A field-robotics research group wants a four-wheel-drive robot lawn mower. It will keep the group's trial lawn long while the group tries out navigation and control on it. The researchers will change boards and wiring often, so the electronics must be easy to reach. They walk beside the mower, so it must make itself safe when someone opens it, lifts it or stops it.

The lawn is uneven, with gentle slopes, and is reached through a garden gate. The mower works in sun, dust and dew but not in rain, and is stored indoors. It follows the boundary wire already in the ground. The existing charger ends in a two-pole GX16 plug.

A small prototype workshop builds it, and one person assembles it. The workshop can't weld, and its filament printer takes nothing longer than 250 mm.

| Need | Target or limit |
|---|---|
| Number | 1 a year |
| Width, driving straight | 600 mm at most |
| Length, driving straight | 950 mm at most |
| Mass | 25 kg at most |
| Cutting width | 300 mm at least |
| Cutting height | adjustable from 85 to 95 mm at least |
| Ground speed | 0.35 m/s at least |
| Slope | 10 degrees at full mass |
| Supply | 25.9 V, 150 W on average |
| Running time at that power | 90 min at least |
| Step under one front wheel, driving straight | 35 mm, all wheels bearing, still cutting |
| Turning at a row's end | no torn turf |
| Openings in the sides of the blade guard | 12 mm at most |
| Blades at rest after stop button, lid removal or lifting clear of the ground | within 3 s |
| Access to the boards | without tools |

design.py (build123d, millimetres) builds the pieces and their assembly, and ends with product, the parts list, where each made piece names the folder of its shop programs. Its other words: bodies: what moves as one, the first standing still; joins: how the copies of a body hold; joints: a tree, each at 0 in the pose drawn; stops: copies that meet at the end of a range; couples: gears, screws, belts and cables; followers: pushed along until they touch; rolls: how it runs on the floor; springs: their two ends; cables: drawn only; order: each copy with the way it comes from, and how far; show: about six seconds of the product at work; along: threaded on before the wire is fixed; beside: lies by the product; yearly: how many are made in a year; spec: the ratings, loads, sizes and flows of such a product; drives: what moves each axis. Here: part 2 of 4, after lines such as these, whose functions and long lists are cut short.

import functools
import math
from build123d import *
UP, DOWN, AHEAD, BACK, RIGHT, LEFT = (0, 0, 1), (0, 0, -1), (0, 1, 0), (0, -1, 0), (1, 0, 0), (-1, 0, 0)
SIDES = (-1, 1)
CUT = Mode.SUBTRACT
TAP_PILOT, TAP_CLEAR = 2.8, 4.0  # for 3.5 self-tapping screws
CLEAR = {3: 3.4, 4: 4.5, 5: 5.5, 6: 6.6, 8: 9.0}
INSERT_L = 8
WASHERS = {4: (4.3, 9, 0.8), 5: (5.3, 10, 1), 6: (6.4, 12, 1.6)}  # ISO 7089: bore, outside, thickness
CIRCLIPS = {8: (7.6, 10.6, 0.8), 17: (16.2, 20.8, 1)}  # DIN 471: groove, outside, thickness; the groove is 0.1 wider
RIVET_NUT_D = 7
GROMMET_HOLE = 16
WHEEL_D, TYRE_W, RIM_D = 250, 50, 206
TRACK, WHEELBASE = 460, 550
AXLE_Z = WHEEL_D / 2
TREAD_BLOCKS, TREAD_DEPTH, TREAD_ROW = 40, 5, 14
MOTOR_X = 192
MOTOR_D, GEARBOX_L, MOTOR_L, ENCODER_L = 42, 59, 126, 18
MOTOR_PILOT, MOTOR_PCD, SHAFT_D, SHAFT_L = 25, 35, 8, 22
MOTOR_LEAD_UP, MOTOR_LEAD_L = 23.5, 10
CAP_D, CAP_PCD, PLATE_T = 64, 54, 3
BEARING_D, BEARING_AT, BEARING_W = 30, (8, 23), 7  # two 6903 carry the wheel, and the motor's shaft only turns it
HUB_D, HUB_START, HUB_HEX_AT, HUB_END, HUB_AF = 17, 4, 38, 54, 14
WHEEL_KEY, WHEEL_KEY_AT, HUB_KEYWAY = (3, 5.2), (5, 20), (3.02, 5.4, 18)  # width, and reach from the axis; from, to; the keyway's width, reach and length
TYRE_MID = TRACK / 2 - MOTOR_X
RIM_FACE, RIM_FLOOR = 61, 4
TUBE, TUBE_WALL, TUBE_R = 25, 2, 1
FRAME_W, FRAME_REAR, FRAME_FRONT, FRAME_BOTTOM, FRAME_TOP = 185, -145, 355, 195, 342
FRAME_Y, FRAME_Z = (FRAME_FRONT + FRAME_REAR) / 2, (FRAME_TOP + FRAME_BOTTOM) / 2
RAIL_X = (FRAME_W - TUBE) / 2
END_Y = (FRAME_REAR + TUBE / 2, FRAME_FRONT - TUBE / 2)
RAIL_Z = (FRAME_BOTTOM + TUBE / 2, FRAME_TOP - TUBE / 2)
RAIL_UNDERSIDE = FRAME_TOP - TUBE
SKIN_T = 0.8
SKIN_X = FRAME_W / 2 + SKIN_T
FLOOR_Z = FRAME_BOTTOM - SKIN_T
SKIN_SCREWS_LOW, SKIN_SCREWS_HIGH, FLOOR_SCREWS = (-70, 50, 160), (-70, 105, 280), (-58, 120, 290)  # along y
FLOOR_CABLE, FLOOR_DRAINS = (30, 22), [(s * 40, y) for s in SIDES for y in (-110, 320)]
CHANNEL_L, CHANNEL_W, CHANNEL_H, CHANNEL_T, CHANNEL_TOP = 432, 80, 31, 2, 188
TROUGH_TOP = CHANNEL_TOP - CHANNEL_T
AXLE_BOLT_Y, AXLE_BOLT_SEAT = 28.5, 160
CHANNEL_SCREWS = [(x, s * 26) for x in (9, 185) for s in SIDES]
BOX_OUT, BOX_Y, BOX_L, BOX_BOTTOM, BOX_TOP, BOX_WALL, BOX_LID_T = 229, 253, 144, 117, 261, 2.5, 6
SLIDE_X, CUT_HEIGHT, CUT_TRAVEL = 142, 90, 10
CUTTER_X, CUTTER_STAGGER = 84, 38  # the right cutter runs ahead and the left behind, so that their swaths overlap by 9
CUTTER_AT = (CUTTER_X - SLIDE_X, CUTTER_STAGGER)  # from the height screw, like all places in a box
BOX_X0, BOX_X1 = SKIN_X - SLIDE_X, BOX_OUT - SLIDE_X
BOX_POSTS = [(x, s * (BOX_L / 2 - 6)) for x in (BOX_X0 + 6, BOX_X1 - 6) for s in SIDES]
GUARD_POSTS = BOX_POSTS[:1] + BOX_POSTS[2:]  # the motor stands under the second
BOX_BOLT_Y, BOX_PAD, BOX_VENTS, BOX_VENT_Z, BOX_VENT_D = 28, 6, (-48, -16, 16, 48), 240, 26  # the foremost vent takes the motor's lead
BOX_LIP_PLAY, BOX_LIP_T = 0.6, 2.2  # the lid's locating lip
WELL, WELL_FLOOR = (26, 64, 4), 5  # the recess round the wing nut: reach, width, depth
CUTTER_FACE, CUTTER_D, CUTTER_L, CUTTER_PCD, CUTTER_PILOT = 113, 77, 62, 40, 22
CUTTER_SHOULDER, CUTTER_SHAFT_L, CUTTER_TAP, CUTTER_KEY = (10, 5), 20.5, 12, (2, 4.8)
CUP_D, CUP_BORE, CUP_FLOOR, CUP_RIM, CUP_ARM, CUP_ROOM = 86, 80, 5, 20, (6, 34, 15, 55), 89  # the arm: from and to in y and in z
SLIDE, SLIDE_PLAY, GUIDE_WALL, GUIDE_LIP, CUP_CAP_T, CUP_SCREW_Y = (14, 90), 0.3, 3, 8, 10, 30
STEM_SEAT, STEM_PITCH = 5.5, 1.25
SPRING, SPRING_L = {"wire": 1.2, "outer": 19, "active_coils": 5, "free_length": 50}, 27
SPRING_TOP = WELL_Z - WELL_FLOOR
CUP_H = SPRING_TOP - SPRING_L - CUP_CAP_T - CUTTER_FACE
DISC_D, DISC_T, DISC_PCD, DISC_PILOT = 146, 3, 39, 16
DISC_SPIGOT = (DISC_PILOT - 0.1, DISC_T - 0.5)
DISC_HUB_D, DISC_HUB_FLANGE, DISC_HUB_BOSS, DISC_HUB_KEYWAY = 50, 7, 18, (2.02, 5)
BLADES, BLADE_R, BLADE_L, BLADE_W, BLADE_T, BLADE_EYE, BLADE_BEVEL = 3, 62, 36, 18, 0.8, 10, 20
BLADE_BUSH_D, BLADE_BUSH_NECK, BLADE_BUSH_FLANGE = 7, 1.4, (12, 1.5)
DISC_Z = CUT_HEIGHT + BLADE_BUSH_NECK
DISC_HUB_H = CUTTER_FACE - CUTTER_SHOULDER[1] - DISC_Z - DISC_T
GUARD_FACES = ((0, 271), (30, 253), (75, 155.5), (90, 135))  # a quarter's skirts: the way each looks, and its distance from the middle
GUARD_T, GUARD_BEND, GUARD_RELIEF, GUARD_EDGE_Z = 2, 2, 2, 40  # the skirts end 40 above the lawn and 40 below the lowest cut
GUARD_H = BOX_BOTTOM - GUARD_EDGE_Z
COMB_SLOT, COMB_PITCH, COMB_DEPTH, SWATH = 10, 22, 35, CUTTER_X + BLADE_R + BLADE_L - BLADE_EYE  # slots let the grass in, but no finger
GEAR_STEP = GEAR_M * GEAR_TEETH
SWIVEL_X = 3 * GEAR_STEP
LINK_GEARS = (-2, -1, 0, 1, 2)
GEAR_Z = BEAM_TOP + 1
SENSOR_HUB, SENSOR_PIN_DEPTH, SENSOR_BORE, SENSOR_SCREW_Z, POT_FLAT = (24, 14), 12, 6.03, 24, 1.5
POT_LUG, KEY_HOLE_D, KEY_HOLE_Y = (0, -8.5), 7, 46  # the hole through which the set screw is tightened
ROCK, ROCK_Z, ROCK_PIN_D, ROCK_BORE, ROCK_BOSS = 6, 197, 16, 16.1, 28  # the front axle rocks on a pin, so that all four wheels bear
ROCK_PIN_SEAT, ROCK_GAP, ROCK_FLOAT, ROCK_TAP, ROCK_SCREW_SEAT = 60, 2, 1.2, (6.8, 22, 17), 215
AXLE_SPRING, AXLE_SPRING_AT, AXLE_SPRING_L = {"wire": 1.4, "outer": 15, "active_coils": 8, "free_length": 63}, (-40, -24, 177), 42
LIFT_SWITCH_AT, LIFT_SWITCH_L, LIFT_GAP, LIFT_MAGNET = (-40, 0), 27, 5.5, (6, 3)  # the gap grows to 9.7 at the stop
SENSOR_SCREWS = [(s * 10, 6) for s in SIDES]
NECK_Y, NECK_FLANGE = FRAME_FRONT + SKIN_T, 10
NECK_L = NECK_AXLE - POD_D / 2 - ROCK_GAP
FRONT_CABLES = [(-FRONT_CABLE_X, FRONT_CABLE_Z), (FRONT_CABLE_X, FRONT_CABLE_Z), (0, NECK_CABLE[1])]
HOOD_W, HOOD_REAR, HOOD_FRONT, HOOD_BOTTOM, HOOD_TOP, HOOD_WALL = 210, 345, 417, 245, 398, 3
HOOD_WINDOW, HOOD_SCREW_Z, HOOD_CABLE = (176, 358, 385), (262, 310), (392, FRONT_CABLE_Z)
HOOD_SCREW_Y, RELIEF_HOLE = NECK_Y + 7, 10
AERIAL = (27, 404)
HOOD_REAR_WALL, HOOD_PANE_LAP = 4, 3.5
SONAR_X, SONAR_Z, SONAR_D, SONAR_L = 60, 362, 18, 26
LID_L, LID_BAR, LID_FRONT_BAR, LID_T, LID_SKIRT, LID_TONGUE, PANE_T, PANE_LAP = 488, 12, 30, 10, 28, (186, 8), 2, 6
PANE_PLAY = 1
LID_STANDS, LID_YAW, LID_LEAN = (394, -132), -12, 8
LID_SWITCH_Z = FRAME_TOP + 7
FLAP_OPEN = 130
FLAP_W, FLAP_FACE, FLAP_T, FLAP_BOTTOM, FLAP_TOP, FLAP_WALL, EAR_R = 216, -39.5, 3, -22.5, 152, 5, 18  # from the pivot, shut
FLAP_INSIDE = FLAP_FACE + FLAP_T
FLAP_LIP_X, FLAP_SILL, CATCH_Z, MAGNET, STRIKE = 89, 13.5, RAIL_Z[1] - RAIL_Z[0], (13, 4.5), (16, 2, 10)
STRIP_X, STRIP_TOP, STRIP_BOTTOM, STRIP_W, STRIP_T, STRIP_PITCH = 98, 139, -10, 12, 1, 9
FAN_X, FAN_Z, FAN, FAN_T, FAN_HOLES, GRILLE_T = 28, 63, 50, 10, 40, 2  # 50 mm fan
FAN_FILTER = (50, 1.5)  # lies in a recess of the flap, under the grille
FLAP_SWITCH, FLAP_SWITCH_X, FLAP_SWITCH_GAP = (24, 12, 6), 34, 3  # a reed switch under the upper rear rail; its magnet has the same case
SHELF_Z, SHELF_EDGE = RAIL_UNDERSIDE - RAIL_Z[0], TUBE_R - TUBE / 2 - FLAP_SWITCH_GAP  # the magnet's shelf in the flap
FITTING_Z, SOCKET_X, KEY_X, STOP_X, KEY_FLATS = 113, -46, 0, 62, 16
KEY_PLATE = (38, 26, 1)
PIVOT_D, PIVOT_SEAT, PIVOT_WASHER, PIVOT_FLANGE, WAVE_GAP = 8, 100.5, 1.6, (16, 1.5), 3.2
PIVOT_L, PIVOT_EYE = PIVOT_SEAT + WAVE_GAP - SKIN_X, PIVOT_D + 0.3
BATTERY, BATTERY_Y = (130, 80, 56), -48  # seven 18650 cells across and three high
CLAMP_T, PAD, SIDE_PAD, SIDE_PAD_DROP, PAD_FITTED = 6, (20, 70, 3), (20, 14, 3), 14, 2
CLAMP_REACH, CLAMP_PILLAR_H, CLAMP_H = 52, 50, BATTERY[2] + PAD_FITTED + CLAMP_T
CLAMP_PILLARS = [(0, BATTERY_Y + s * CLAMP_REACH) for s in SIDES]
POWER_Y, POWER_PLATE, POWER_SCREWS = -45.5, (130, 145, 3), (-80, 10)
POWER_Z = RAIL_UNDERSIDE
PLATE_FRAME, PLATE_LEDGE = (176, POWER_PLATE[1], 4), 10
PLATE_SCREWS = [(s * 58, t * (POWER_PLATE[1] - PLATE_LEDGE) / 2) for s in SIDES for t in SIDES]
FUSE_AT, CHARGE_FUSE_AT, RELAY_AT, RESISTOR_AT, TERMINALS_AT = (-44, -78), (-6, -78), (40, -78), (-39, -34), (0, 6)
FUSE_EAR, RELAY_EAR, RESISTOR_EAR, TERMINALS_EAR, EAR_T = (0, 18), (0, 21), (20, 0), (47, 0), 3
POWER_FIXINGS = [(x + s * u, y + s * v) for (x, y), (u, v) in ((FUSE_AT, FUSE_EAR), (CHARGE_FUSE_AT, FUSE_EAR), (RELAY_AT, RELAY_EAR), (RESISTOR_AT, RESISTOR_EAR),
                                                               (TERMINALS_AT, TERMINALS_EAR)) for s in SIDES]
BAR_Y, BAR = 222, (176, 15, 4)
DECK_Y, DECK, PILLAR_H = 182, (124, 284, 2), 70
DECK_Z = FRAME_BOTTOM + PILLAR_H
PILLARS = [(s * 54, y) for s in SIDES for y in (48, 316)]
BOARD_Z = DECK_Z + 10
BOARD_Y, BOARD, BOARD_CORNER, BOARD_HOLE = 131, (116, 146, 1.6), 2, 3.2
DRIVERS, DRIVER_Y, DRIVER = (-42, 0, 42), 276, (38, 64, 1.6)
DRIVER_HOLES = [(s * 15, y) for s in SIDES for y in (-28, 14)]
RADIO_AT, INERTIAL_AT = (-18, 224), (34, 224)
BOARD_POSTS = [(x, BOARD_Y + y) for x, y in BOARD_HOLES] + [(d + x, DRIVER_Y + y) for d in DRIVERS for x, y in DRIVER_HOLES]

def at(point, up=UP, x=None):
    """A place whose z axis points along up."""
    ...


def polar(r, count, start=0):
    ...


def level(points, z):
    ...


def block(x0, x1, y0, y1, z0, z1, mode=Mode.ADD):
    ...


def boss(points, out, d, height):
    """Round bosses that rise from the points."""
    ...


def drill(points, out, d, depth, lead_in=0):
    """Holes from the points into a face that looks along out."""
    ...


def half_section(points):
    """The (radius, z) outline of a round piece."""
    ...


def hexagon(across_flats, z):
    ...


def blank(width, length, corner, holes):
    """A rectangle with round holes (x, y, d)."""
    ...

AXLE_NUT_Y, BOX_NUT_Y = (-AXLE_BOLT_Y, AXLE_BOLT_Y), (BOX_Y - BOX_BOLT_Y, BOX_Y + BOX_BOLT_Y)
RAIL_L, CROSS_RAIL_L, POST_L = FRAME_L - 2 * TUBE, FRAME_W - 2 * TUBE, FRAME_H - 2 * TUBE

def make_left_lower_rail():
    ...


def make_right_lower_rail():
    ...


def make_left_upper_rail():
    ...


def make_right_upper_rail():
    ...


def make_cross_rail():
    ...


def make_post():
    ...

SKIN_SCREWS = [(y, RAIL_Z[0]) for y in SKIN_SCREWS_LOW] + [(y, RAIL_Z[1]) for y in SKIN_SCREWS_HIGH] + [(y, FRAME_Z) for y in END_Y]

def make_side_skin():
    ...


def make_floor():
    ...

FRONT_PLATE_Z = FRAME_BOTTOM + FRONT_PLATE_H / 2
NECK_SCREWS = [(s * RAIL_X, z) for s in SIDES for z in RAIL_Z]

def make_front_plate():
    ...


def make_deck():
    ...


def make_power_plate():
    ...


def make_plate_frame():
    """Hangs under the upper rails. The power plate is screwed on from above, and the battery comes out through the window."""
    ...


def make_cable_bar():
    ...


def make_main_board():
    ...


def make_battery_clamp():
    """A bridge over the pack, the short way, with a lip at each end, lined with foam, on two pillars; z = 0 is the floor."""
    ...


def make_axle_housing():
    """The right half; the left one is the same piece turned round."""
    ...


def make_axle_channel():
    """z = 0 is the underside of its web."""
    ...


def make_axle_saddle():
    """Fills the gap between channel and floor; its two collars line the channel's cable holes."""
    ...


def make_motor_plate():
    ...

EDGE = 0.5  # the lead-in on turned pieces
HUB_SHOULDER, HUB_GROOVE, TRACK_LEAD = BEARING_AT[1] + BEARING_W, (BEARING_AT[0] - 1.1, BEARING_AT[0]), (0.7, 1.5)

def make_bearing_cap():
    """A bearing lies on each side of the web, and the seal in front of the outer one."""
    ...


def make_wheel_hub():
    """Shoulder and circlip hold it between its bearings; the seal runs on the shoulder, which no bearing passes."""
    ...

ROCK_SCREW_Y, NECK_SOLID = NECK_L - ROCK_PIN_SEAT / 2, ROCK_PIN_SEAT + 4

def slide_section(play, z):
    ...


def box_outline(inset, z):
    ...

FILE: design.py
def make_box_lid():
    """z = 0 is its underside."""
    seat, lip = SPRING_TOP - BOX_TOP, BOX_WALL + BOX_LIP_PLAY
    with BuildPart() as part:
        extrude(box_outline(0, 0), BOX_LID_T)
        chamfer(part.edges().group_by(Axis.Z)[-1], 1)
        with BuildSketch():  # locating lip
            add(box_outline(lip, 0))
            with Locations(((BOX_X0 + BOX_X1) / 2, 0)):
                Rectangle(BOX_X1 - BOX_X0 - 2 * (lip + BOX_LIP_T), BOX_L - 2 * (lip + BOX_LIP_T), mode=CUT)
            with Locations(*BOX_POSTS):
                Rectangle(16, 16, mode=CUT)
        extrude(amount=-3)
        block(BOX_X0 + BOX_WALL + 1, WELL[0] + 3, -WELL[1] / 2 - 3, WELL[1] / 2 + 3, seat, 0)
        with BuildSketch(Plane.XY.offset(BOX_LID_T)), Locations((WELL[0], 0)):  # the recess runs out at the inboard edge
            RectangleRounded(WELL[0] - BOX_X0 + 10, WELL[1], 5, align=(Align.MAX, Align.CENTER))
        extrude(amount=-WELL[2], mode=CUT)
        boss([(0, 0, seat)], DOWN, 28, SPRING_L - CUT_TRAVEL)  # spring pocket and upper stop
        drill([(0, 0, seat)], UP, SPRING["outer"] + 2, SPRING_L)
        drill([(0, 0, seat)], DOWN, 8.4, WELL_FLOOR)
        drill(level(BOX_POSTS, BOX_LID_T), UP, TAP_CLEAR, BOX_LID_T)
    return part.part


def make_motor_cup():
    """A shallow cup on an arm from the slide; z = 0 is the motor's face. The motor stands in free air, and four slots drain the floor."""
    axis, (y0, y1, foot, arm_top) = (*CUTTER_AT, 0), CUP_ARM
    with BuildPart() as part:
        boss([(*CUTTER_AT, -CUP_FLOOR)], UP, CUP_D, arm_top + CUP_FLOOR)
        chamfer(part.edges().group_by(Axis.Z)[0], 0.6)
        block(CUTTER_AT[0] - CUP_D, CUTTER_AT[0] + 10, -CUP_D, CUP_D, CUP_RIM, arm_top, CUT)
        extrude(slide_section(0, foot), CUP_H - foot)
        chamfer(part.edges().group_by(Axis.Z)[-1], 0.8)
        block(CUTTER_AT[0] + 24, 0, y0, y1, foot, arm_top)
        drill([axis], DOWN, CUP_BORE, arm_top)
        with Locations((*CUTTER_AT, -CUP_FLOOR)), PolarLocations(CUP_D / 2, 4):
            Box(18, 16, CUP_FLOOR + 2, align=(Align.CENTER, Align.CENTER, Align.MIN), mode=CUT)
        drill([axis], UP, CUTTER_PILOT + 0.4, CUP_FLOOR)
        drill([Vector(axis) + Vector(p) for p in polar(CUTTER_PCD / 2, 4, 45)], UP, CLEAR[4], CUP_FLOOR)
        drill([(0, s * CUP_SCREW_Y, CUP_H) for s in SIDES], UP, TAP_PILOT, 14)
    return part.part


def make_cup_cap():
    """Carries the height screw; its two ends are the lower stop."""
    with BuildPart() as part:
        with BuildSketch():
            Circle(15)
            add(slide_section(SLIDE_PLAY + GUIDE_WALL, 0))
        extrude(amount=CUP_CAP_T)
        extrude(hexagon(13.3, 0), STEM_SEAT, mode=CUT)
        drill([(0, 0, CUP_CAP_T)], UP, 8.3, CUP_CAP_T)
        screws = [(0, s * CUP_SCREW_Y, CUP_CAP_T) for s in SIDES]
        drill(screws, UP, 8, 4)
        drill(screws, UP, TAP_CLEAR, CUP_CAP_T)
    return part.part


def make_disc_hub():
    """Keyed to the shaft, and drawn against its shoulder by the end screw. z = 0 bears on the disc; the flange slings off grass and water."""
    r, neck, pilot, low = DISC_HUB_D / 2, DISC_HUB_BOSS / 2, DISC_SPIGOT[0] / 2, -DISC_SPIGOT[1]
    with BuildPart() as part:
        revolve(half_section([(0, low), (pilot - EDGE, low), (pilot, low + EDGE), (pilot, 0), (r - EDGE, 0), (r, EDGE), (r, DISC_HUB_FLANGE - EDGE),
                              (r - EDGE, DISC_HUB_FLANGE), (neck, DISC_HUB_FLANGE), (neck, DISC_HUB_H - EDGE), (neck - EDGE, DISC_HUB_H), (0, DISC_HUB_H)]), Axis.Z)
        drill([(0, 0, DISC_HUB_H)], UP, SHAFT_D, DISC_HUB_H - low, lead_in=EDGE)
        drill(level(polar(DISC_PCD / 2, BLADES, 60), DISC_HUB_FLANGE), UP, 4, DISC_HUB_FLANGE)
        block(0, DISC_HUB_KEYWAY[1], -DISC_HUB_KEYWAY[0] / 2, DISC_HUB_KEYWAY[0] / 2, low, DISC_HUB_H, CUT)
    return part.part


def disc_outline():
    with BuildSketch() as sketch:
        Circle(DISC_D / 2)
        Circle(DISC_PILOT / 2, mode=CUT)
        with Locations(*polar(DISC_PCD / 2, BLADES, 60), *polar(BLADE_R, BLADES)):
            Circle(CLEAR[4] / 2, mode=CUT)
    return sketch.sketch


def make_cutter_disc():
    with BuildPart() as part:
        extrude(disc_outline(), DISC_T)
    return part.part


def blade_outline():
    with BuildSketch() as sketch:
        with Locations((BLADE_L / 2 - BLADE_EYE, 0)):
            Rectangle(BLADE_L, BLADE_W)
        Circle(BLADE_BUSH_D / 2 + 0.15, mode=CUT)
    return sketch.sketch


def make_blade():
    """Bevelled on both long edges, so that it cuts either way round."""
    run = BLADE_T / math.tan(math.radians(BLADE_BEVEL))
    with BuildPart() as part:
        extrude(blade_outline(), BLADE_T)
        with BuildSketch(Plane.YZ):
            Polygon((-BLADE_W / 2, 0), (BLADE_W / 2, 0), (BLADE_W / 2 - run, BLADE_T), (run - BLADE_W / 2, BLADE_T), align=None)
        extrude(amount=BLADE_L, both=True, mode=Mode.INTERSECT)
    return part.part


BLADE_BUSH_BORE, PIVOT_BORE = 4.2, 6.2


def flanged_bush(d, length, flange, bore):
    """z = 0 is the tip, the flange is on top."""
    with BuildPart() as part:
        revolve(half_section([(bore / 2, 0), (d / 2, 0), (d / 2, length), (flange[0] / 2, length), (flange[0] / 2, length + flange[1]), (bore / 2, length + flange[1])]), Axis.Z)
    return part.part


def make_blade_bush():
    return flanged_bush(BLADE_BUSH_D, BLADE_BUSH_NECK, BLADE_BUSH_FLANGE, BLADE_BUSH_BORE)


def guard_corner(one, other):
    """Where the bends of two skirts meet on the deck."""
    (a, p), (b, q) = ((math.radians(angle), distance - GUARD_BEND - GUARD_T) for angle, distance in (one, other))
    return (p * math.sin(b) - q * math.sin(a)) / math.sin(b - a), (q * math.cos(a) - p * math.cos(b)) / math.sin(b - a)


GUARD_SKIRTS = sorted({((turn + s * angle) % 360, distance) for angle, distance in GUARD_FACES for s in SIDES for turn in (0, 180)})
GUARD_CORNERS = [guard_corner(*pair) for pair in zip(GUARD_SKIRTS, GUARD_SKIRTS[1:] + GUARD_SKIRTS[:1])]
GUARD_EDGES = [(Vector(a), Vector(b)) for a, b in zip(GUARD_CORNERS, GUARD_CORNERS[1:] + GUARD_CORNERS[:1])]
GUARD_HOLES = [(s * CUTTER_X, s * CUTTER_STAGGER, CUP_ROOM) for s in SIDES] + [(s * (SLIDE_X + x), s * y, TAP_CLEAR) for s in SIDES for x, y in GUARD_POSTS]


def comb(a, b):
    """The slots of the skirt under the deck's edge from a to b: evenly spaced, within the swath."""
    count = int((b - a).length // COMB_PITCH)
    slots = [(a + b) / 2 + (b - a).normalized() * COMB_PITCH * (k - count / 2) for k in range(1, count)]
    return [slot for slot in slots if abs(slot.X) < SWATH]


def make_blade_guard():
    """A deck over both discs, with twelve skirts bent down; the side skirts stand 97 from the blades. z = 0 is its underside."""
    outer, low = GUARD_BEND + GUARD_T, GUARD_T - GUARD_H
    with BuildPart() as part:
        with BuildSketch():
            Polygon(*GUARD_CORNERS, align=None)
            for x, y, d in GUARD_HOLES:
                with Locations((x, y)):
                    Circle(d / 2, mode=CUT)
        extrude(amount=GUARD_T)
        for a, b in GUARD_EDGES:
            along = b - a
            with BuildSketch(Plane((a + b) / 2, x_dir=along.cross(Vector(UP)), z_dir=-along)):
                with BuildLine():
                    CenterArc((0, -GUARD_BEND), outer, 0, 90)
                    CenterArc((0, -GUARD_BEND), GUARD_BEND, 0, 90)
                    Line((0, 0), (0, GUARD_T))
                    Polyline((GUARD_BEND, -GUARD_BEND), (GUARD_BEND, low), (outer, low), (outer, -GUARD_BEND))
                make_face()
            extrude(amount=along.length / 2 - GUARD_RELIEF, both=True)
            for slot in comb(a, b):
                with Locations(at((slot.X, slot.Y, low), UP, along)):
                    Box(COMB_SLOT, 3 * outer, 2 * COMB_DEPTH, mode=CUT)
    return part.part


# Hood, lid and flap

def make_hood():
    """y and z as on the mower."""
    half, inner, rear_wall = HOOD_W / 2, HOOD_W / 2 - HOOD_WALL, HOOD_REAR_WALL
    with BuildPart() as part:
        block(-half, half, HOOD_REAR, HOOD_FRONT, HOOD_BOTTOM, HOOD_TOP)
        fillet(part.edges().filter_by(Axis.Z).group_by(Axis.Y)[-1], 8)
        chamfer(part.edges().group_by(Axis.Z)[-1], 2)
        with BuildPart(mode=CUT) as room:
            block(-inner, inner, HOOD_REAR + rear_wall, HOOD_FRONT - HOOD_WALL, HOOD_BOTTOM, HOOD_TOP - HOOD_WALL)
            fillet(room.edges().filter_by(Axis.Z).group_by(Axis.Y)[-1], 8 - HOOD_WALL)
        block(-SKIN_X - 4, SKIN_X + 4, HOOD_REAR, HOOD_REAR + rear_wall, HOOD_BOTTOM, FRAME_TOP + LID_T + 0.5, CUT)  # the lid's tongue goes in here
        block(-HOOD_WINDOW[0] / 2, HOOD_WINDOW[0] / 2, HOOD_REAR, HOOD_REAR + rear_wall, *HOOD_WINDOW[1:], CUT)
        block(-43, 43, HOOD_FRONT - HOOD_WALL, HOOD_FRONT, HOOD_BOTTOM, 260, CUT)  # over the neck
        for s in SIDES:
            block(s * (FRAME_W / 2 + 0.3), s * inner, NECK_Y + 1, NECK_Y + 13, HOOD_SCREW_Z[0] - 8, HOOD_TOP - HOOD_WALL)  # screw ribs
            screws = [(s * half, HOOD_SCREW_Y, z) for z in HOOD_SCREW_Z]
            drill(screws, (s, 0, 0), 8, 4)
            drill(screws, (s, 0, 0), TAP_CLEAR, half - FRAME_W / 2)
            drill([(s * half, *HOOD_CABLE)], (s, 0, 0), RELIEF_HOLE, HOOD_WALL)
        drill([(0, HOOD_FRONT, HOOD_CABLE[1])], AHEAD, RELIEF_HOLE, HOOD_WALL)
        drill([(s * SONAR_X, HOOD_FRONT, SONAR_Z) for s in SIDES], AHEAD, SONAR_D + 0.4, HOOD_WALL)
        drill([(*AERIAL, HOOD_TOP)], UP, 6.3, HOOD_WALL)
    return part.part


def hood_pane_outline():
    return blank(HOOD_WINDOW[0] + 2 * HOOD_PANE_LAP, HOOD_WINDOW[2] - HOOD_WINDOW[1] + 2 * HOOD_PANE_LAP, 2, [])


def make_hood_pane():
    with BuildPart() as part:
        extrude(hood_pane_outline(), PANE_T)
    return part.part


PANE = (HOOD_W - 2 * (LID_BAR - PANE_LAP), LID_L - LID_BAR - LID_FRONT_BAR + 2 * PANE_LAP)
PANE_Y = (LID_L + LID_BAR - LID_FRONT_BAR) / 2


def make_lid_frame():
    """y = 0 is its rear end, z = 0 its upper face."""
    half, skirt_wall = HOOD_W / 2, 4
    with BuildPart() as part:
        block(-half, half, 0, LID_L, -LID_SKIRT, 0)
        chamfer(part.edges().filter_by(Axis.Y).group_by(Axis.Z)[-1], 1.5)
        block(skirt_wall - half, half - skirt_wall, 0, LID_L, -LID_SKIRT, -LID_T, CUT)
        block(LID_BAR - half, half - LID_BAR, LID_BAR, LID_L - LID_FRONT_BAR, -LID_T, 0, CUT)
        with Locations((0, PANE_Y, 0)):  # the pane lies flush in its rebate, so that rain runs off
            Box(PANE[0] + 2 * PANE_PLAY, PANE[1] + 2 * PANE_PLAY, PANE_T, align=(Align.CENTER, Align.CENTER, Align.MAX), mode=CUT)
        block(3 - half, half - 3, 0, 3, 0, 2)  # a dam under the flap's lip
        block(-LID_TONGUE[0] / 2, LID_TONGUE[0] / 2, LID_L, LID_L + LID_TONGUE[1], 1 - LID_T, 0)
        chamfer(part.edges().filter_by(Axis.X).group_by(Axis.Y)[-1], 1.5)
        block(-10, 10, LID_L + 6, LID_L + LID_TONGUE[1], -LID_T, 0, CUT)  # the notch's floor presses the lid switch in by 5
    return part.part


def pane_outline():
    return blank(*PANE, 2, [])


def make_lid_pane():
    with BuildPart() as part:
        extrude(pane_outline(), PANE_T)
    return part.part


def strip_outline(play=0):
    """The opal strip along the top and both sides of the flap; the LEDs lie behind its top."""
    with BuildSketch() as sketch:
        with Locations((0, STRIP_BOTTOM - play)):
            Rectangle(2 * (STRIP_X + play), STRIP_TOP - STRIP_BOTTOM + 2 * play, align=(Align.CENTER, Align.MIN))
            Rectangle(2 * (STRIP_X - STRIP_W - play), STRIP_TOP - STRIP_BOTTOM - STRIP_W, align=(Align.CENTER, Align.MIN), mode=CUT)
    return sketch.sketch


def make_light_strip():
    with BuildPart() as part:
        extrude(strip_outline(), STRIP_T)
    return part.part


FAN_SCREWS = [(s * FAN_X + u * FAN_HOLES / 2, FAN_Z + v * FAN_HOLES / 2) for s in SIDES for u in SIDES for v in SIDES]
LED_Z = STRIP_TOP - STRIP_W / 2
MAGNET_FACE = -TUBE / 2 - STRIKE[1] - 0.1


def make_flap():
    """Drawn shut, about its pivot. Shut, its side lips bear on the rear posts; open, the bevel of its lower edge bears under the floor."""
    half, rim, face = FLAP_W / 2, -TUBE / 2, Plane.XZ.offset(-FLAP_FACE)
    with BuildPart() as part:
        block(-half, half, FLAP_FACE, rim, FLAP_BOTTOM, FLAP_TOP)
        block(-half, half, rim, rim + 5.5, FLAP_TOP - FLAP_WALL, FLAP_TOP)  # the lip that holds the lid down
        fillet(part.edges().filter_by(Axis.Y).group_by(Axis.Z)[-1], 3)
        chamfer(part.faces().sort_by(Axis.Y)[0].edges(), 1.5)
        block(FLAP_WALL - half, half - FLAP_WALL, FLAP_INSIDE, rim, FLAP_BOTTOM, FLAP_TOP - FLAP_WALL, CUT)
        block(FLAP_WALL - half, half - FLAP_WALL, FLAP_INSIDE, FLAP_INSIDE + 5, FLAP_BOTTOM, STRIP_BOTTOM - 2)
        with Locations(Rot(-FLAP_OPEN, 0, 0) * Pos(0, 40, FLOOR_Z - RAIL_Z[0])):
            Box(FLAP_W - 2 * FLAP_WALL, 30, 10, align=(Align.CENTER, Align.CENTER, Align.MIN), mode=CUT)
        with Locations(Rot(-FLAP_OPEN, 0, 0) * Pos(0, CLAMP_PILLARS[0][1] - END_Y[0], FLOOR_Z - RAIL_Z[0])):  # clears the clamp pillar's screw
            Box(12, 12, 6, mode=CUT)
        block(FLAP_WALL - half, half - FLAP_WALL, FLAP_INSIDE, rim - 0.5, FLAP_SILL, FLAP_SILL + FLAP_T)  # closes the bay over the lower rail
        block(FLAP_SWITCH_X - FLAP_SWITCH[0] / 2, FLAP_SWITCH_X + FLAP_SWITCH[0] / 2, FLAP_INSIDE, SHELF_EDGE, SHELF_Z, SHELF_Z + FLAP_T)  # carries the flap switch's magnet
        for s in SIDES:
            block(s * FLAP_LIP_X, s * (half - FLAP_WALL), rim - FLAP_T, rim, FLAP_SILL, FLAP_TOP - FLAP_WALL)
            with BuildSketch(Plane.XZ.offset(-MAGNET_FACE)), Locations((s * (RAIL_X + 8), CATCH_Z)):  # carries the magnet
                SlotCenterToCenter(16, MAGNET[0] + 5)
            extrude(amount=MAGNET[1] + 3)
            drill([(s * RAIL_X, rim, CATCH_Z)], AHEAD, STRIKE[0] + 3, rim - MAGNET_FACE)
            drill([(s * RAIL_X, MAGNET_FACE, CATCH_Z)], AHEAD, MAGNET[0] + 0.2, MAGNET[1] + 0.2)
            boss([(s * half, 0, 0)], (-s, 0, 0), 2 * EAR_R, 8)
            boss([(s * half, 0, 0)], (-s, 0, 0), 22, half - SKIN_X - PIVOT_WASHER)
            drill([(s * half, 0, 0)], (s, 0, 0), PIVOT_FLANGE[0] + 1.5, half - PIVOT_SEAT)
            drill([(s * half, 0, 0)], (s, 0, 0), PIVOT_EYE, half - SKIN_X)
        extrude(face * strip_outline(0.2), -STRIP_T, mode=CUT)
        rows = int((LED_Z - STRIP_BOTTOM) // STRIP_PITCH)
        with BuildSketch(face):  # the windows behind the light strip
            with Locations(*[(s * (STRIP_X - STRIP_W / 2), LED_Z - k * STRIP_PITCH) for s in SIDES for k in range(1, rows + 1)]):
                Rectangle(STRIP_W - 2, STRIP_PITCH - 2.5)
            with Locations((0, LED_Z)), GridLocations(2 * STRIP_PITCH, 1, 10, 1):
                Rectangle(STRIP_W, 6)
        extrude(amount=-FLAP_T, mode=CUT)
        drill([(s * FAN_X, FLAP_FACE, FAN_Z) for s in SIDES], BACK, FAN - 3, FLAP_T)
        drill([(s * FAN_X, FLAP_FACE, FAN_Z) for s in SIDES], BACK, FAN_FILTER[0] + 0.4, FAN_FILTER[1])
        drill([(x, FLAP_FACE, z) for x, z in FAN_SCREWS], BACK, CLEAR[4], FLAP_T)
        for x, d in ((SOCKET_X, 16), (STOP_X, 12)):
            drill([(x, FLAP_FACE, FITTING_Z)], BACK, d + 0.4, FLAP_T)
        with BuildSketch(face), Locations((KEY_X, FITTING_Z)):  # the key switch's double-D hole
            Circle(9.7)
            Rectangle(KEY_FLATS + 0.4, 20, mode=Mode.INTERSECT)
        extrude(amount=-FLAP_T, mode=CUT)
    return part.part


def switch_plate_outline():
    return blank(*KEY_PLATE[:2], 2, [(0, 0, 19.4)])


def make_switch_plate():
    with BuildPart() as part:
        extrude(switch_plate_outline(), KEY_PLATE[2])
    return part.part


def make_fan_grille():
    with BuildPart() as part:
        with BuildSketch():
            RectangleRounded(2 * FAN_X - 0.5, FAN + 2, 2)
            for outside in (23.5, 17.5):
                Circle(outside, mode=CUT)
                Circle(outside - 4.5)
            Circle(11.5, mode=CUT)
            with PolarLocations(18, 4, 45):
                Rectangle(12, 2)
            with GridLocations(FAN_HOLES, FAN_HOLES, 2, 2):
                Circle(CLEAR[4] / 2, mode=CUT)
        extrude(amount=GRILLE_T)
    return part.part


def make_pivot_bush():
    return flanged_bush(PIVOT_D, PIVOT_L, PIVOT_FLANGE, PIVOT_BORE)


def coil_spring(spring, length):
    with BuildPart() as part:
        boss([(0, 0, 0)], UP, spring["outer"], length)
        drill([(0, 0, 0)], DOWN, spring["outer"] - 2 * spring["wire"], length)
    return part.part


def make_height_spring():
    return coil_spring(SPRING, SPRING_L)


def make_axle_spring():
    return coil_spring(AXLE_SPRING, AXLE_SPRING_L)


# Standard parts

KEY_AF = {3: 2.5, 4: 3, 5: 4, 6: 5, 8: 5.5}


@functools.cache
def cap_screw(d, length):
    r = {3: 5.5, 4: 7, 5: 8.5, 6: 10}[d] / 2
    with BuildPart() as part:
        revolve(half_section([(0, -length), (0.38 * d, -length), (d / 2, 0.12 * d - length), (d / 2, 0), (r, 0), (r, 0.9 * d), (r - 0.1 * d, d), (0, d)]), Axis.Z)
        extrude(hexagon(KEY_AF[d], d), -0.55 * d, mode=CUT)
    return part.part


@functools.cache
def button_screw(d, length):
    r, h = {3: 5.7, 4: 7.6, 6: 10.5, 8: 14}[d] / 2, 0.55 * d
    with BuildPart() as part:
        with BuildSketch(Plane.XZ):
            with BuildLine():
                Polyline((0.4 * r, h), (0, h), (0, -length), (0.38 * d, -length), (d / 2, 0.12 * d - length), (d / 2, 0), (r, 0), (r, 0.15 * h))
                ThreePointArc((r, 0.15 * h), (0.75 * r, 0.68 * h), (0.4 * r, h))
            make_face()
        revolve(axis=Axis.Z)
        extrude(hexagon(KEY_AF[d] - 0.5, h), -0.6 * h, mode=CUT)
    return part.part


@functools.cache
def tapping_screw(length):
    with BuildPart() as part:
        revolve(half_section([(0, -length), (0.35, -length), (1.75, 2.8 - length), (1.75, 0), (3.3, 0), (3.3, 1.7), (2.25, 2.9), (0, 2.9)]), Axis.Z)
        block(-1.8, 1.8, -0.4, 0.4, 1.4, 3, CUT)
        block(-0.4, 0.4, -1.8, 1.8, 1.4, 3, CUT)
    return part.part


@functools.cache
def ring(bore, outside, z0, z1):
    """A washer, insert, standoff, seal or bearing ring."""
    with BuildPart() as part:
        revolve(half_section([(bore / 2, z0), (outside / 2, z0), (outside / 2, z1), (bore / 2, z1)]), Axis.Z)
    return part.part


@functools.cache
def nut(d, across_flats, h, collar=0):
    with BuildPart() as part:
        extrude(hexagon(across_flats, 0), h)
        if collar:
            boss([(0, 0, h)], UP, across_flats - 0.5, collar)
        drill([(0, 0, 0)], DOWN, d, h + collar)
    return part.part


@functools.cache
def dowel(d, length):
    with BuildPart() as part:
        boss([(0, 0, 0)], UP, d, length)
        chamfer(part.edges().filter_by(GeomType.CIRCLE), d / 10)
    return part.part


def make_height_screw():
    with BuildPart() as part:
        extrude(hexagon(13, 0), 5.3)
        boss([(0, 0, 0)], DOWN, 8, 60)
    return part.part


def make_wing_nut():
    with BuildPart() as part:
        revolve(half_section([(0, 0), (8, 0), (6.4, 10.4), (0, 10.4)]), Axis.Z)
        with BuildSketch(Plane.XZ):
            Polygon((6, 3.7), (15.6, 10.4), (20, 18.4), (13.6, 20.8), (6, 10.4), align=None)
            mirror(about=Plane.YZ)
        extrude(amount=1.6, both=True)
        drill([(0, 0, 0)], DOWN, 8, 11)
    return part.part


def set_screw(d):
    """10 long."""
    with BuildPart() as part:
        revolve(half_section([(0, -10), (0.38 * d, -10), (d / 2, 0.12 * d - 10), (d / 2, 0), (0, 0)]), Axis.Z)
        extrude(hexagon(d / 2, 0), -3.9, mode=CUT)
    return part.part


def washer(d, sizes=WASHERS):
    bore, outside, thickness = sizes[d]
    return ring(bore, outside, 0, thickness)


def circlip(d):
    # Its lugs are left out
    groove, outside, thickness = CIRCLIPS[d]
    with BuildPart() as part:
        add(ring(groove, outside, 0, thickness))
        block(0, outside, -d / 10, d / 10, 0, thickness, CUT)
    return part.part


def make_cover_plug():
    """z = 0 bears on the cover."""
    r = KEY_HOLE_D / 2 + 0.1
    with BuildPart() as part:
        revolve(half_section([(0, -6), (r - 0.5, -6), (r, -5), (r, 0), (r + 2, 0), (r + 1.5, 1.5), (0, 1.5)]), Axis.Z)
    return part.part


def pot_magnet():
    with BuildPart() as part:
        boss([(0, 0, 0)], UP, *MAGNET)
    return part.part


def fan_filter():
    """z = 0 is its outer face."""
    with BuildPart() as part:
        boss([(0, 0, 0)], DOWN, *FAN_FILTER)
    return part.part


def reed_case():
    """The flap switch or its magnet; z = 0 is the adhesive back."""
    length, width, depth = FLAP_SWITCH
    with BuildPart() as part:
        block(-length / 2, length / 2, -width / 2, width / 2, -depth, 0)
    return part.part


def make_strike():
    """z = 0 bears on the corner."""
    d, thickness, stud = STRIKE
    with BuildPart() as part:
        boss([(0, 0, 0)], UP, d, thickness)
        boss([(0, 0, 0)], DOWN, 6, stud)
        extrude(hexagon(3, thickness), -3.5, mode=CUT)
    return part.part


def make_strain_relief():
    """z = 0 to HOOD_WALL is the wall; it grips a 4 mm cable."""
    r = RELIEF_HOLE / 2
    with BuildPart() as part:
        revolve(half_section([(2, -2), (r - 0.5, -2), (r + 0.8, 0), (r, 0), (r, HOOD_WALL), (r + 1.5, HOOD_WALL), (r + 1, HOOD_WALL + 1.5), (2, HOOD_WALL + 1.5)]), Axis.Z)
    return part.part


def make_rivet_nut():
    with BuildPart() as part:
        revolve(half_section([(2.5, -12), (RIVET_NUT_D / 2, -12), (RIVET_NUT_D / 2, 0), (5, 0), (5, SKIN_T), (2.5, SKIN_T)]), Axis.Z)
    return part.part


def make_grommet():
    """z = 0 to SKIN_T is the sheet."""
    r, lip = GROMMET_HOLE / 2, 1.5
    with BuildPart() as part:
        revolve(half_section([(r - 1.5, -lip), (r + 1.5, -lip), (r + 2, 0), (r, 0), (r, SKIN_T), (r + 2, SKIN_T), (r + 1.5, SKIN_T + lip), (r - 1.5, SKIN_T + lip)]), Axis.Z)
    return part.part


def pillar(height):
    with BuildPart() as part:
        extrude(hexagon(8, 0), height)
        drill([(0, 0, 0)], DOWN, 4, 10)
        drill([(0, 0, height)], UP, 4, 10)
    return part.part


# Bought units

CORNER_THREAD = 16


def make_corner():
    """A three-way plug-in corner with pegs along +x, +y and +z, and an M6 insert in its -z face."""
    # The pegs' crush ribs are drawn as plain faces
    peg, peg_l = TUBE - 2 * TUBE_WALL + 0.06, 30
    with BuildPart() as part:
        Box(TUBE, TUBE, TUBE)
        chamfer(part.edges(), 0.8)
        for way in (RIGHT, AHEAD, UP):
            with BuildSketch(Plane(Vector(way) * TUBE / 2, z_dir=way)):
                RectangleRounded(peg, peg, 1.5)
                Rectangle(peg - 7, peg - 7, mode=CUT)
            extrude(amount=peg_l)
            chamfer(part.faces().sort_by(Axis((0, 0, 0), way))[-1].outer_wire().edges(), 1)
        drill([(0, 0, -TUBE / 2)], DOWN, 6, CORNER_THREAD)
    return part.part


def make_tyre():
    """Three rows of blocks, the middle one half a pitch on."""
    r, seat, z0, z1, shoulder, groove = WHEEL_D / 2, RIM_D / 2 + 0.05, TYRE_MID - TYRE_W / 2, TYRE_MID + TYRE_W / 2, 5, 3
    slot, row = 6.5, TREAD_ROW / 2
    with BuildPart() as part:
        with BuildSketch(Plane.XZ) as section:
            Polygon((seat, z0), (r, z0), (r, z1), (seat + 3.2, z1), (seat + 3.2, RIM_FACE - 3), (seat, RIM_FACE - 3), align=None)
            fillet(section.vertices().group_by(Axis.X)[-1], shoulder)
            with Locations(*[(r, TYRE_MID + s * (row + groove / 2)) for s in SIDES]):
                Rectangle(2 * TREAD_DEPTH, groove, mode=CUT)
        revolve(axis=Axis.Z)
        for low, high, turn in ((z0, TYRE_MID - row - groove / 2, 0), (TYRE_MID - row - 1, TYRE_MID + row + 1, 0.5), (TYRE_MID + row + groove / 2, z1, 0)):
            with BuildSketch(Plane.XY.offset(low)):
                with PolarLocations(r, TREAD_BLOCKS, turn * 360 / TREAD_BLOCKS):
                    Rectangle(2 * TREAD_DEPTH - 1, slot)
            extrude(amount=high - low, mode=CUT)
    return part.part


def make_gear_motor(encoder=False):
    with BuildPart() as part:
        boss([(0, 0, 0)], DOWN, MOTOR_D, GEARBOX_L)
        boss([(0, 0, 0)], DOWN, MOTOR_D - 1, MOTOR_L)
        boss([(0, 0, 0)], UP, MOTOR_PILOT, 2)
        block(-4, 4, 0, MOTOR_LEAD_UP + 2.5, -MOTOR_L, MOTOR_LEAD_L - MOTOR_L)  # lead socket
        if encoder:
            boss([(0, 0, -MOTOR_L)], DOWN, MOTOR_D - 4, ENCODER_L - 3)
            block(-6, 6, -3, 3, -MOTOR_L - ENCODER_L, -MOTOR_L)
        drill([(0, 0, 2)], UP, SHAFT_D + 0.06, 18)
        drill(level(polar(MOTOR_PCD / 2, 4), 0), UP, 4, 9)
    return part.part


def make_gear_motor_shaft():
    """With its key."""
    with BuildPart() as part:
        boss([(0, 0, -15.9)], UP, SHAFT_D - 0.03, SHAFT_L + 15.9)
        chamfer(part.edges().group_by(Axis.Z)[-1], EDGE)
        block(0, WHEEL_KEY[1], -WHEEL_KEY[0] / 2, WHEEL_KEY[0] / 2, *WHEEL_KEY_AT)
    return part.part


def make_cutter_motor():
    with BuildPart() as part:
        boss([(0, 0, 0)], UP, CUTTER_D, CUTTER_L)
        chamfer(part.edges().filter_by(GeomType.CIRCLE), 1)
        boss([(0, 0, 0)], DOWN, CUTTER_PILOT, 2)
        boss([(0, 0, CUTTER_L)], UP, 28, 3)
        block(20, 32, -4, 4, CUTTER_L, CUTTER_L + 6)  # lead socket
        drill([(0, 0, -2)], DOWN, CUTTER_SHOULDER[0] + 0.06, 52)
        drill(level(polar(CUTTER_PCD / 2, 4, 45), 0), DOWN, 4, 9)
    return part.part


def make_cutter_motor_shaft():
    """With its shoulder, key and tapped end."""
    d, shoulder = CUTTER_SHOULDER
    with BuildPart() as part:
        boss([(0, 0, -shoulder)], UP, d, shoulder + 49.9)
        boss([(0, 0, -shoulder)], DOWN, SHAFT_D - 0.02, CUTTER_SHAFT_L - shoulder)
        chamfer(part.edges().group_by(Axis.Z)[0], EDGE)
        block(0, CUTTER_KEY[1], -CUTTER_KEY[0] / 2, CUTTER_KEY[0] / 2, 1.5 - CUTTER_SHAFT_L, -shoulder - 2)
        drill([(0, 0, -CUTTER_SHAFT_L)], DOWN, 4, CUTTER_TAP)
    return part.part


def make_potentiometer():
    with BuildPart() as part:
        boss([(0, 0, 0)], UP, 22, 13)
        boss([(0, 0, 0)], DOWN, 10, 8)
        block(-5, 5, -15, 0, 4, 11)
        boss([(*POT_LUG, 0)], DOWN, 2, 1.5)  # locating lug
        drill([(0, 0, -8)], DOWN, 6.06, 16)
    return part.part


def make_potentiometer_shaft():
    with BuildPart() as part:
        boss([(0, 0, -22)], UP, 6, 29.9)
        chamfer(part.edges().group_by(Axis.Z)[0], 0.8)
        block(POT_FLAT, 4, -4, 4, -22, -10, CUT)
    return part.part


def make_boundary_sensor():
    """A potted coil and amplifier, hung from its flange by two screws."""
    with BuildPart() as part:
        block(-16, 16, -36, 6, -3, 0)
        block(-13, 13, -36, -7, -22, 0)
        drill([(x, 0, 0) for x, _ in SENSOR_SCREWS], UP, TAP_CLEAR, 3)
    return part.part


def make_fan():
    with BuildPart() as part:
        extrude(blank(FAN, FAN, 4, [(u * FAN_HOLES / 2, v * FAN_HOLES / 2, 4.3) for u in SIDES for v in SIDES] + [(0, 0, FAN - 3)]), FAN_T)
        with BuildSketch(Plane.XY.offset(FAN_T - 1.5)):
            Circle(11)
            Rectangle(FAN - 2, 3)
            Rectangle(3, FAN - 2)
        extrude(amount=1.5)
        boss([(0, 0, 2)], UP, 6, FAN_T - 2)
    return part.part


def make_fan_rotor():
    with BuildPart() as part:
        boss([(0, 0, 0.5)], UP, 22, 7.5)
        with PolarLocations(16.3, 7), Locations(Location((0, 0, 4.2), (35, 0, 0))):
            Box(12.4, 10, 0.9)
        drill([(0, 0, 8)], UP, 6.1, 6.1)
    return part.part


def panel_part(head_d, head_h, bush_d, depth):
    """A round part whose head bears on the panel at z = 0, with its solder tags at the back."""
    with BuildPart() as part:
        boss([(0, 0, 0)], UP, head_d, head_h)
        chamfer(part.edges().group_by(Axis.Z)[-1], 1)
        boss([(0, 0, 0)], DOWN, bush_d, depth - 6)
        block(-bush_d / 3, bush_d / 3, -1.5, 1.5, -depth, 0)
    return part.part


FITTING_DEPTH = 19


def make_charging_socket():
    """Its contacts are sunk sleeves, as they are live from the battery."""
    with BuildPart() as part:
        add(panel_part(21, 4, 16, FITTING_DEPTH))
        drill([(0, 0, 4)], UP, 12, 3)
        drill([(s * 3, 0, 1) for s in SIDES], UP, 2.5, 8)
    return part.part

def make_main_switch():
    with BuildPart() as part:
        add(panel_part(23, 4, 19, FITTING_DEPTH))
        for s in SIDES:
            block(s * KEY_FLATS / 2, s * 12, -12, 12, -FITTING_DEPTH, 0, CUT)
        drill([(0, 0, 4)], UP, 13, 1)
        block(-1, 1, -4, 4, -4, 3, CUT)
    return part.part


def make_stop_button():
    with BuildPart() as part:
        add(panel_part(15, 2.5, 12, FITTING_DEPTH))
        boss([(0, 0, 2.5)], UP, 9, 3)
    return part.part


def make_lid_switch():
    with BuildPart() as part:
        add(panel_part(10, 2, 7, 16))
        boss([(0, 0, 2)], UP, 4, 8)
    return part.part


def make_lift_switch():
    """z = 0 is the end that looks at the magnet."""
    with BuildPart() as part:
        boss([(0, 0, 0)], DOWN, 8, LIFT_SWITCH_L)
    return part.part


def make_sonar():
    with BuildPart() as part:
        add(panel_part(22, 2.5, SONAR_D, SONAR_L))
        drill([(0, 0, 2.5)], UP, 15, 0.5)
    return part.part


def make_aerial():
    with BuildPart() as part:
        revolve(half_section([(0, -9), (3, -9), (3, 0), (4.5, 0), (4.5, 5), (3.5, 7), (3.5, 18), (2, 20), (0, 20)]), Axis.Z)
    return part.part


def make_led_strip():
    with BuildPart() as part:
        block(-88, 88, -5, 5, 0, 2)
    return part.part


def make_battery():
    with BuildPart() as part:
        Box(*BATTERY, align=(Align.CENTER, Align.CENTER, Align.MIN))
        fillet(part.edges().filter_by(Axis.X), 6)
    return part.part


def foam_pad(size):
    with BuildPart() as part:
        Box(*size, align=(Align.CENTER, Align.CENTER, Align.MAX))
    return part.part


def hanging_part(width, length, depth, ear):
    """A case that hangs under the power plate (z = 0) from two ears."""
    u, v = ear
    with BuildPart() as part:
        extrude(blank(width, length, 3, []), -depth)
        extrude(blank(2 * u + 10, 2 * v + 10, 3, [(s * u, s * v, CLEAR[3]) for s in SIDES]), -EAR_T)
    return part.part


def fuse_holder(ways):
    with BuildPart() as part:
        add(hanging_part(32, 24, 22, FUSE_EAR))
        with Locations((0, 0, -27)), GridLocations(1, 10, 1, ways):
            Box(19, 5, 10)
    return part.part


def make_relay():
    return hanging_part(30, 30, 34, RELAY_EAR)


def make_brake_resistor():
    return hanging_part(28, 16, 14, RESISTOR_EAR)


def make_terminal_block():
    with BuildPart() as part:
        add(hanging_part(82, 20, 18, TERMINALS_EAR))
        with Locations((0, 0, -18)), GridLocations(10, 10, 8, 2):  # levers
            Box(6, 8, 3)
    return part.part


def make_motor_driver():
    with BuildPart() as part:
        extrude(blank(*DRIVER[:2], 2, [(x, y, 3.2) for x, y in DRIVER_HOLES]), DRIVER[2])
        block(-18, 18, 21, 31, DRIVER[2], 12)  # terminals: motor, supply, motor
        block(-10, 10, -31, -25, DRIVER[2], 9)  # signal socket
        block(-11, 11, -19, 3, DRIVER[2], 5)
        with Locations((0, -8, 10)), GridLocations(4, 1, 6, 1):  # heat sink
            Box(1.5, 22, 10)
        boss([(s * 5, 12, DRIVER[2]) for s in SIDES], UP, 8, 12)
    return part.part


def make_radio_receiver():
    with BuildPart() as part:
        extrude(blank(44, 24, 3, []), 13)
    return part.part


def make_inertial_unit():
    with BuildPart() as part:
        extrude(blank(26, 20, 2, []), 3)
        block(-6, 6, -9, -4, 3, 10)
    return part.part


# Where everything sits. Pairs run left, right; the wheels run left rear, right rear, left front, right front.

def placed(piece, places):
    return [place * piece for place in places]


def on(frames, places):
    return [frame * place for frame in frames for place in places]


def each(points, up=UP, x=None):
    return [at(p, up, x) for p in points]


def outboard(x, y):
    """A frame on each side, whose x axis points away from the mower."""
    return [Location((s * x, y, 0), (0, 0, 90 - 90 * s)) for s in SIDES]


def corner_place(side, end, top, thread_axis):
    """The pegs point into the frame; the thread looks out along x (0) or y (1)."""
    pegs = [Vector(-side, 0, 0), Vector(0, 1 - 2 * end, 0), Vector(0, 0, 1 - 2 * top)]
    z = pegs.pop(thread_axis)
    return at((side * RAIL_X, END_Y[end], RAIL_Z[top]), z, pegs[z.cross(pegs[0]).dot(pegs[1]) < 0])


HOUSINGS, PODS, BOXES = outboard(0, 0), outboard(SWIVEL_X, WHEELBASE), outboard(SLIDE_X, BOX_Y)
DRIVES = [at((s * MOTOR_X, y, AXLE_Z), (s, 0, 0), (0, s, 0)) for y in (0, WHEELBASE) for s in SIDES]
CUPS, CUTTERS, DISCS = (on(BOXES, [Pos(*xy, z)]) for xy, z in (((0, 0), CUTTER_FACE), (CUTTER_AT, CUTTER_FACE), (CUTTER_AT, DISC_Z)))
BLADE_PIVOTS = on(DISCS, [Rot(0, 0, 360 * k / BLADES) * Pos(BLADE_R, 0, 0) for k in range(BLADES)])
BEAM, NECK = Pos(0, WHEELBASE, 0), Pos(0, NECK_Y, 0)
GEARS = [BEAM * Location((k * GEAR_STEP, 0, GEAR_Z), (0, 0, 0 if k % 2 else 90)) for k in LINK_GEARS]  # a quarter turn is half a tooth on
AXLE_PIN = NECK * at((0, NECK_L - ROCK_PIN_SEAT, ROCK_Z), AHEAD, UP)
FLAP = Location((0, END_Y[0], RAIL_Z[0]), (FLAP_OPEN, 0, 0))
FANS = on([FLAP], each([(s * FAN_X, FLAP_INSIDE, FAN_Z) for s in SIDES], AHEAD, RIGHT))
PIVOTS = [at((s * SKIN_X, END_Y[0], RAIL_Z[0]), (s, 0, 0)) for s in SIDES]
SKINS = [at((s * (SKIN_X - SKIN_T / 2) - SKIN_T / 2, FRAME_Y, FRAME_Z), RIGHT, AHEAD) for s in SIDES]
LID = Location((*LID_STANDS, LID_SKIRT * math.sin(math.radians(LID_LEAN))), (0, 0, LID_YAW)) * Rot(90 - LID_LEAN, 0, 0)
DECK_TOP = DECK_Z + DECK[2]
CAP_HOLES = polar(CAP_PCD / 2, 4, 45)
CLAMP_BOLTS = each(level(CLAMP_PILLARS, FRAME_BOTTOM + CLAMP_H))
SIDE_PADS = [at((0, BATTERY_Y + s * (BATTERY[1] / 2 + PAD_FITTED), FRAME_BOTTOM + BATTERY[2] - SIDE_PAD_DROP), (0, s, 0), RIGHT) for s in SIDES]
SIDE_PADS += [at((s * CROSS_RAIL_L / 2, BATTERY_Y, RAIL_Z[0]), (s, 0, 0), AHEAD) for s in SIDES]
AXLE_BOLTS = on(HOUSINGS, each([(RAIL_X, s * AXLE_BOLT_Y, AXLE_BOLT_SEAT) for s in SIDES], DOWN))
BOX_BOLTS = on(BOXES, each([(BOX_X0 + BOX_PAD, s * BOX_BOLT_Y, RAIL_Z[0]) for s in SIDES], RIGHT))
NECK_BOLTS = on([NECK], each([(x, NECK_FLANGE, z) for x, z in NECK_SCREWS], AHEAD))
PIN_BOLT = [NECK * Pos(0, ROCK_SCREW_Y, ROCK_SCREW_SEAT)]
CUTTER_BOLTS = on(CUTTERS, each(level(polar(CUTTER_PCD / 2, 4, 45), -CUP_FLOOR), DOWN))


def on_washers(places, d):
    return on(places, [Pos(0, 0, WASHERS[d][2])])


def on_flap(x, inside=False):
    return FLAP * (at((x, FLAP_INSIDE, FITTING_Z), AHEAD, RIGHT) if inside else at((x, FLAP_FACE, FITTING_Z), BACK, RIGHT))


if __name__ == "__main__":
    m4_insert, grommet, drive_shaft = ring(4, 5, -INSERT_L, 0), make_grommet(), make_gear_motor_shaft()
    assembly = Compound(children=[
        Pos(-RAIL_X, FRAME_Y, RAIL_Z[0]) * make_left_lower_rail(),  # Left lower rail-1
        Pos(RAIL_X, FRAME_Y, RAIL_Z[0]) * make_right_lower_rail(),  # Right lower rail-1
        Pos(-RAIL_X, FRAME_Y, RAIL_Z[1]) * make_left_upper_rail(),  # Left upper rail-1
        Pos(RAIL_X, FRAME_Y, RAIL_Z[1]) * make_right_upper_rail(),  # Right upper rail-1
        *placed(make_cross_rail(), [Location((0, y, z), (0, 0, 90)) for z in RAIL_Z for y in END_Y]),  # Cross rail
        *placed(make_post(), [at((s * RAIL_X, y, FRAME_Z), (0, -s, 0), (s, 0, 0)) for y in END_Y for s in SIDES]),  # Post
        *placed(make_corner(), [corner_place(s, *where) for where in ((0, 0, 0), (1, 0, 1), (0, 1, 1), (1, 1, 1)) for s in SIDES]),  # Threaded corner
        *placed(make_strike(), each([(s * RAIL_X, FRAME_REAR, RAIL_Z[1]) for s in SIDES], BACK)),  # Strike
        *placed(make_rivet_nut(), each([(s * RAIL_X, y, FRAME_BOTTOM) for s in SIDES for y in AXLE_NUT_Y], DOWN)),  # Rivet nut
        *placed(make_rivet_nut(), [at((s * FRAME_W / 2, y, RAIL_Z[0]), (s, 0, 0)) for s in SIDES for y in BOX_NUT_Y]),  # Rivet nut
        Pos(0, FRAME_Y, FLOOR_Z) * make_floor(),  # Floor-1
        *placed(tapping_screw(9.5), each([(s * RAIL_X, y, FLOOR_Z) for s in SIDES for y in FLOOR_SCREWS], DOWN)),  # Floor screw
        *placed(make_side_skin(), SKINS),  # Side skin
        *placed(tapping_screw(9.5), [at((s * SKIN_X, y, z), (s, 0, 0)) for s in SIDES for y, z in SKIN_SCREWS]),  # Skin screw
        at((0, NECK_Y, FRONT_PLATE_Z), BACK, RIGHT) * make_front_plate(),  # Front plate-1
        *placed(grommet, each([(s * FLOOR_CABLE[0], FLOOR_CABLE[1], FLOOR_Z) for s in SIDES])),  # Grommet
        *placed(grommet, on(SKINS, [Pos(BOX_Y + BOX_VENTS[-1] - FRAME_Y, BOX_VENT_Z - FRAME_Z, 0)])),  # Grommet
        *placed(grommet, each([(x, NECK_Y, z) for x, z in FRONT_CABLES], BACK)),  # Grommet
        at((0, FRAME_FRONT, LID_SWITCH_Z), BACK, RIGHT) * make_lid_switch(),  # Lid switch-1
        at((0, NECK_Y, LID_SWITCH_Z), AHEAD, RIGHT) * nut(7, 10, 2),  # Lid switch nut-1

        Pos(0, BATTERY_Y, FRAME_BOTTOM) * make_battery(),  # Battery-1
        *placed(pillar(CLAMP_PILLAR_H), each(level(CLAMP_PILLARS, FRAME_BOTTOM))),  # Clamp pillar
        Pos(0, BATTERY_Y, FRAME_BOTTOM) * make_battery_clamp(),  # Battery clamp-1
        Pos(0, BATTERY_Y, FRAME_BOTTOM + BATTERY[2] + PAD_FITTED) * foam_pad(PAD),  # Battery pad-1
        *placed(foam_pad(SIDE_PAD), SIDE_PADS),  # Side pad
        *placed(washer(4), CLAMP_BOLTS),  # Clamp washer
        *placed(cap_screw(4, 20), on_washers(CLAMP_BOLTS, 4)),  # Clamp screw
        Pos(0, POWER_Y, POWER_Z - PLATE_FRAME[2]) * make_plate_frame(),  # Plate frame-1
        Pos(0, POWER_Y, POWER_Z) * make_power_plate(),  # Power plate-1
        Pos(*FUSE_AT, POWER_Z) * fuse_holder(1),  # Fuse holder-1
        Pos(*CHARGE_FUSE_AT, POWER_Z) * fuse_holder(2),  # Charge fuse holder-1
        Pos(*RELAY_AT, POWER_Z) * make_relay(),  # Relay-1
        Pos(*RESISTOR_AT, POWER_Z) * make_brake_resistor(),  # Brake resistor-1
        Pos(*TERMINALS_AT, POWER_Z) * make_terminal_block(),  # Terminal block-1
        *placed(button_screw(3, 12), each(level(POWER_FIXINGS, POWER_Z + POWER_PLATE[2]))),  # Power part screw
        *placed(nut(3, 5.5, 2.4, 1.6), each(level(POWER_FIXINGS, POWER_Z - EAR_T), DOWN)),  # Power part nut
        *placed(button_screw(4, 8), each([(x, POWER_Y + y, POWER_Z + POWER_PLATE[2]) for x, y in PLATE_SCREWS])),  # Power plate screw
        Pos(0, BAR_Y, RAIL_UNDERSIDE - BAR[2]) * make_cable_bar(),  # Cable bar-1
        *placed(tapping_screw(13), each([(s * RAIL_X, y, RAIL_UNDERSIDE - BAR[2]) for y in (*POWER_SCREWS, BAR_Y) for s in SIDES], DOWN)),  # Bar screw
        *placed(pillar(PILLAR_H), each(level(PILLARS, FRAME_BOTTOM))),  # Pillar
        *placed(button_screw(4, 8), each(level(PILLARS, FLOOR_Z), DOWN) + each(level(PILLARS, DECK_TOP)) + each(level(CLAMP_PILLARS, FLOOR_Z), DOWN)),  # Pillar screw
        Pos(0, DECK_Y, DECK_Z) * make_deck(),  # Deck-1
        *placed(ring(3, 4.2, 0, BOARD_Z - DECK_Z), each(level(BOARD_POSTS, DECK_Z))),  # Standoff
        Pos(0, BOARD_Y, BOARD_Z) * make_main_board(),  # Main board-1
        *placed(make_motor_driver(), each([(x, DRIVER_Y, BOARD_Z) for x in DRIVERS], UP, RIGHT)),  # Motor driver
        *placed(button_screw(3, 8), each(level(BOARD_POSTS, BOARD_Z + BOARD[2]))),  # Board screw
        Pos(*RADIO_AT, DECK_TOP) * make_radio_receiver(),  # Radio receiver-1
        Pos(*INERTIAL_AT, DECK_TOP) * make_inertial_unit(),  # Inertial unit-1

        Pos(0, 0, CHANNEL_TOP) * make_axle_saddle(),  # Axle saddle-1
        Pos(0, 0, TROUGH_TOP) * make_axle_channel(),  # Axle channel-1
        *placed(make_axle_housing(), HOUSINGS),  # Axle housing
        *placed(m4_insert, on(HOUSINGS, each(level(CHANNEL_SCREWS, TROUGH_TOP)))),  # Housing insert
        *placed(button_screw(4, 10), on(HOUSINGS, each(level(CHANNEL_SCREWS, CHANNEL_TOP)))),  # Channel screw
        *placed(washer(5), AXLE_BOLTS),  # Axle washer
        *placed(cap_screw(5, 45), on_washers(AXLE_BOLTS, 5)),  # Axle bolt

        *placed(make_gear_motor(True), DRIVES[:2]),  # Rear gear motor
        *placed(drive_shaft, DRIVES[:2]),  # Rear motor shaft
        *placed(make_gear_motor(), DRIVES[2:]),  # Front gear motor
        *placed(drive_shaft, DRIVES[2:]),  # Front motor shaft
        *placed(make_motor_plate(), DRIVES),  # Motor plate
        *placed(cap_screw(4, 10), on(DRIVES, each(level(polar(MOTOR_PCD / 2, 4), PLATE_T)))),  # Motor screw
        *placed(make_wheel_hub(), DRIVES),  # Wheel hub
        *placed(circlip(HUB_D), on(DRIVES, [Pos(0, 0, HUB_GROOVE[1] - CIRCLIPS[HUB_D][2])])),  # Hub circlip
        *placed(make_bearing_cap(), DRIVES),  # Bearing cap
        *placed(ring(23.7, BEARING_D, 0, BEARING_W), on(DRIVES, [Pos(0, 0, z) for z in BEARING_AT])),  # Wheel bearing outer ring
        *placed(ring(HUB_D, 23.2, 0, BEARING_W), on(DRIVES, [Pos(0, 0, z) for z in BEARING_AT])),  # Wheel bearing inner ring
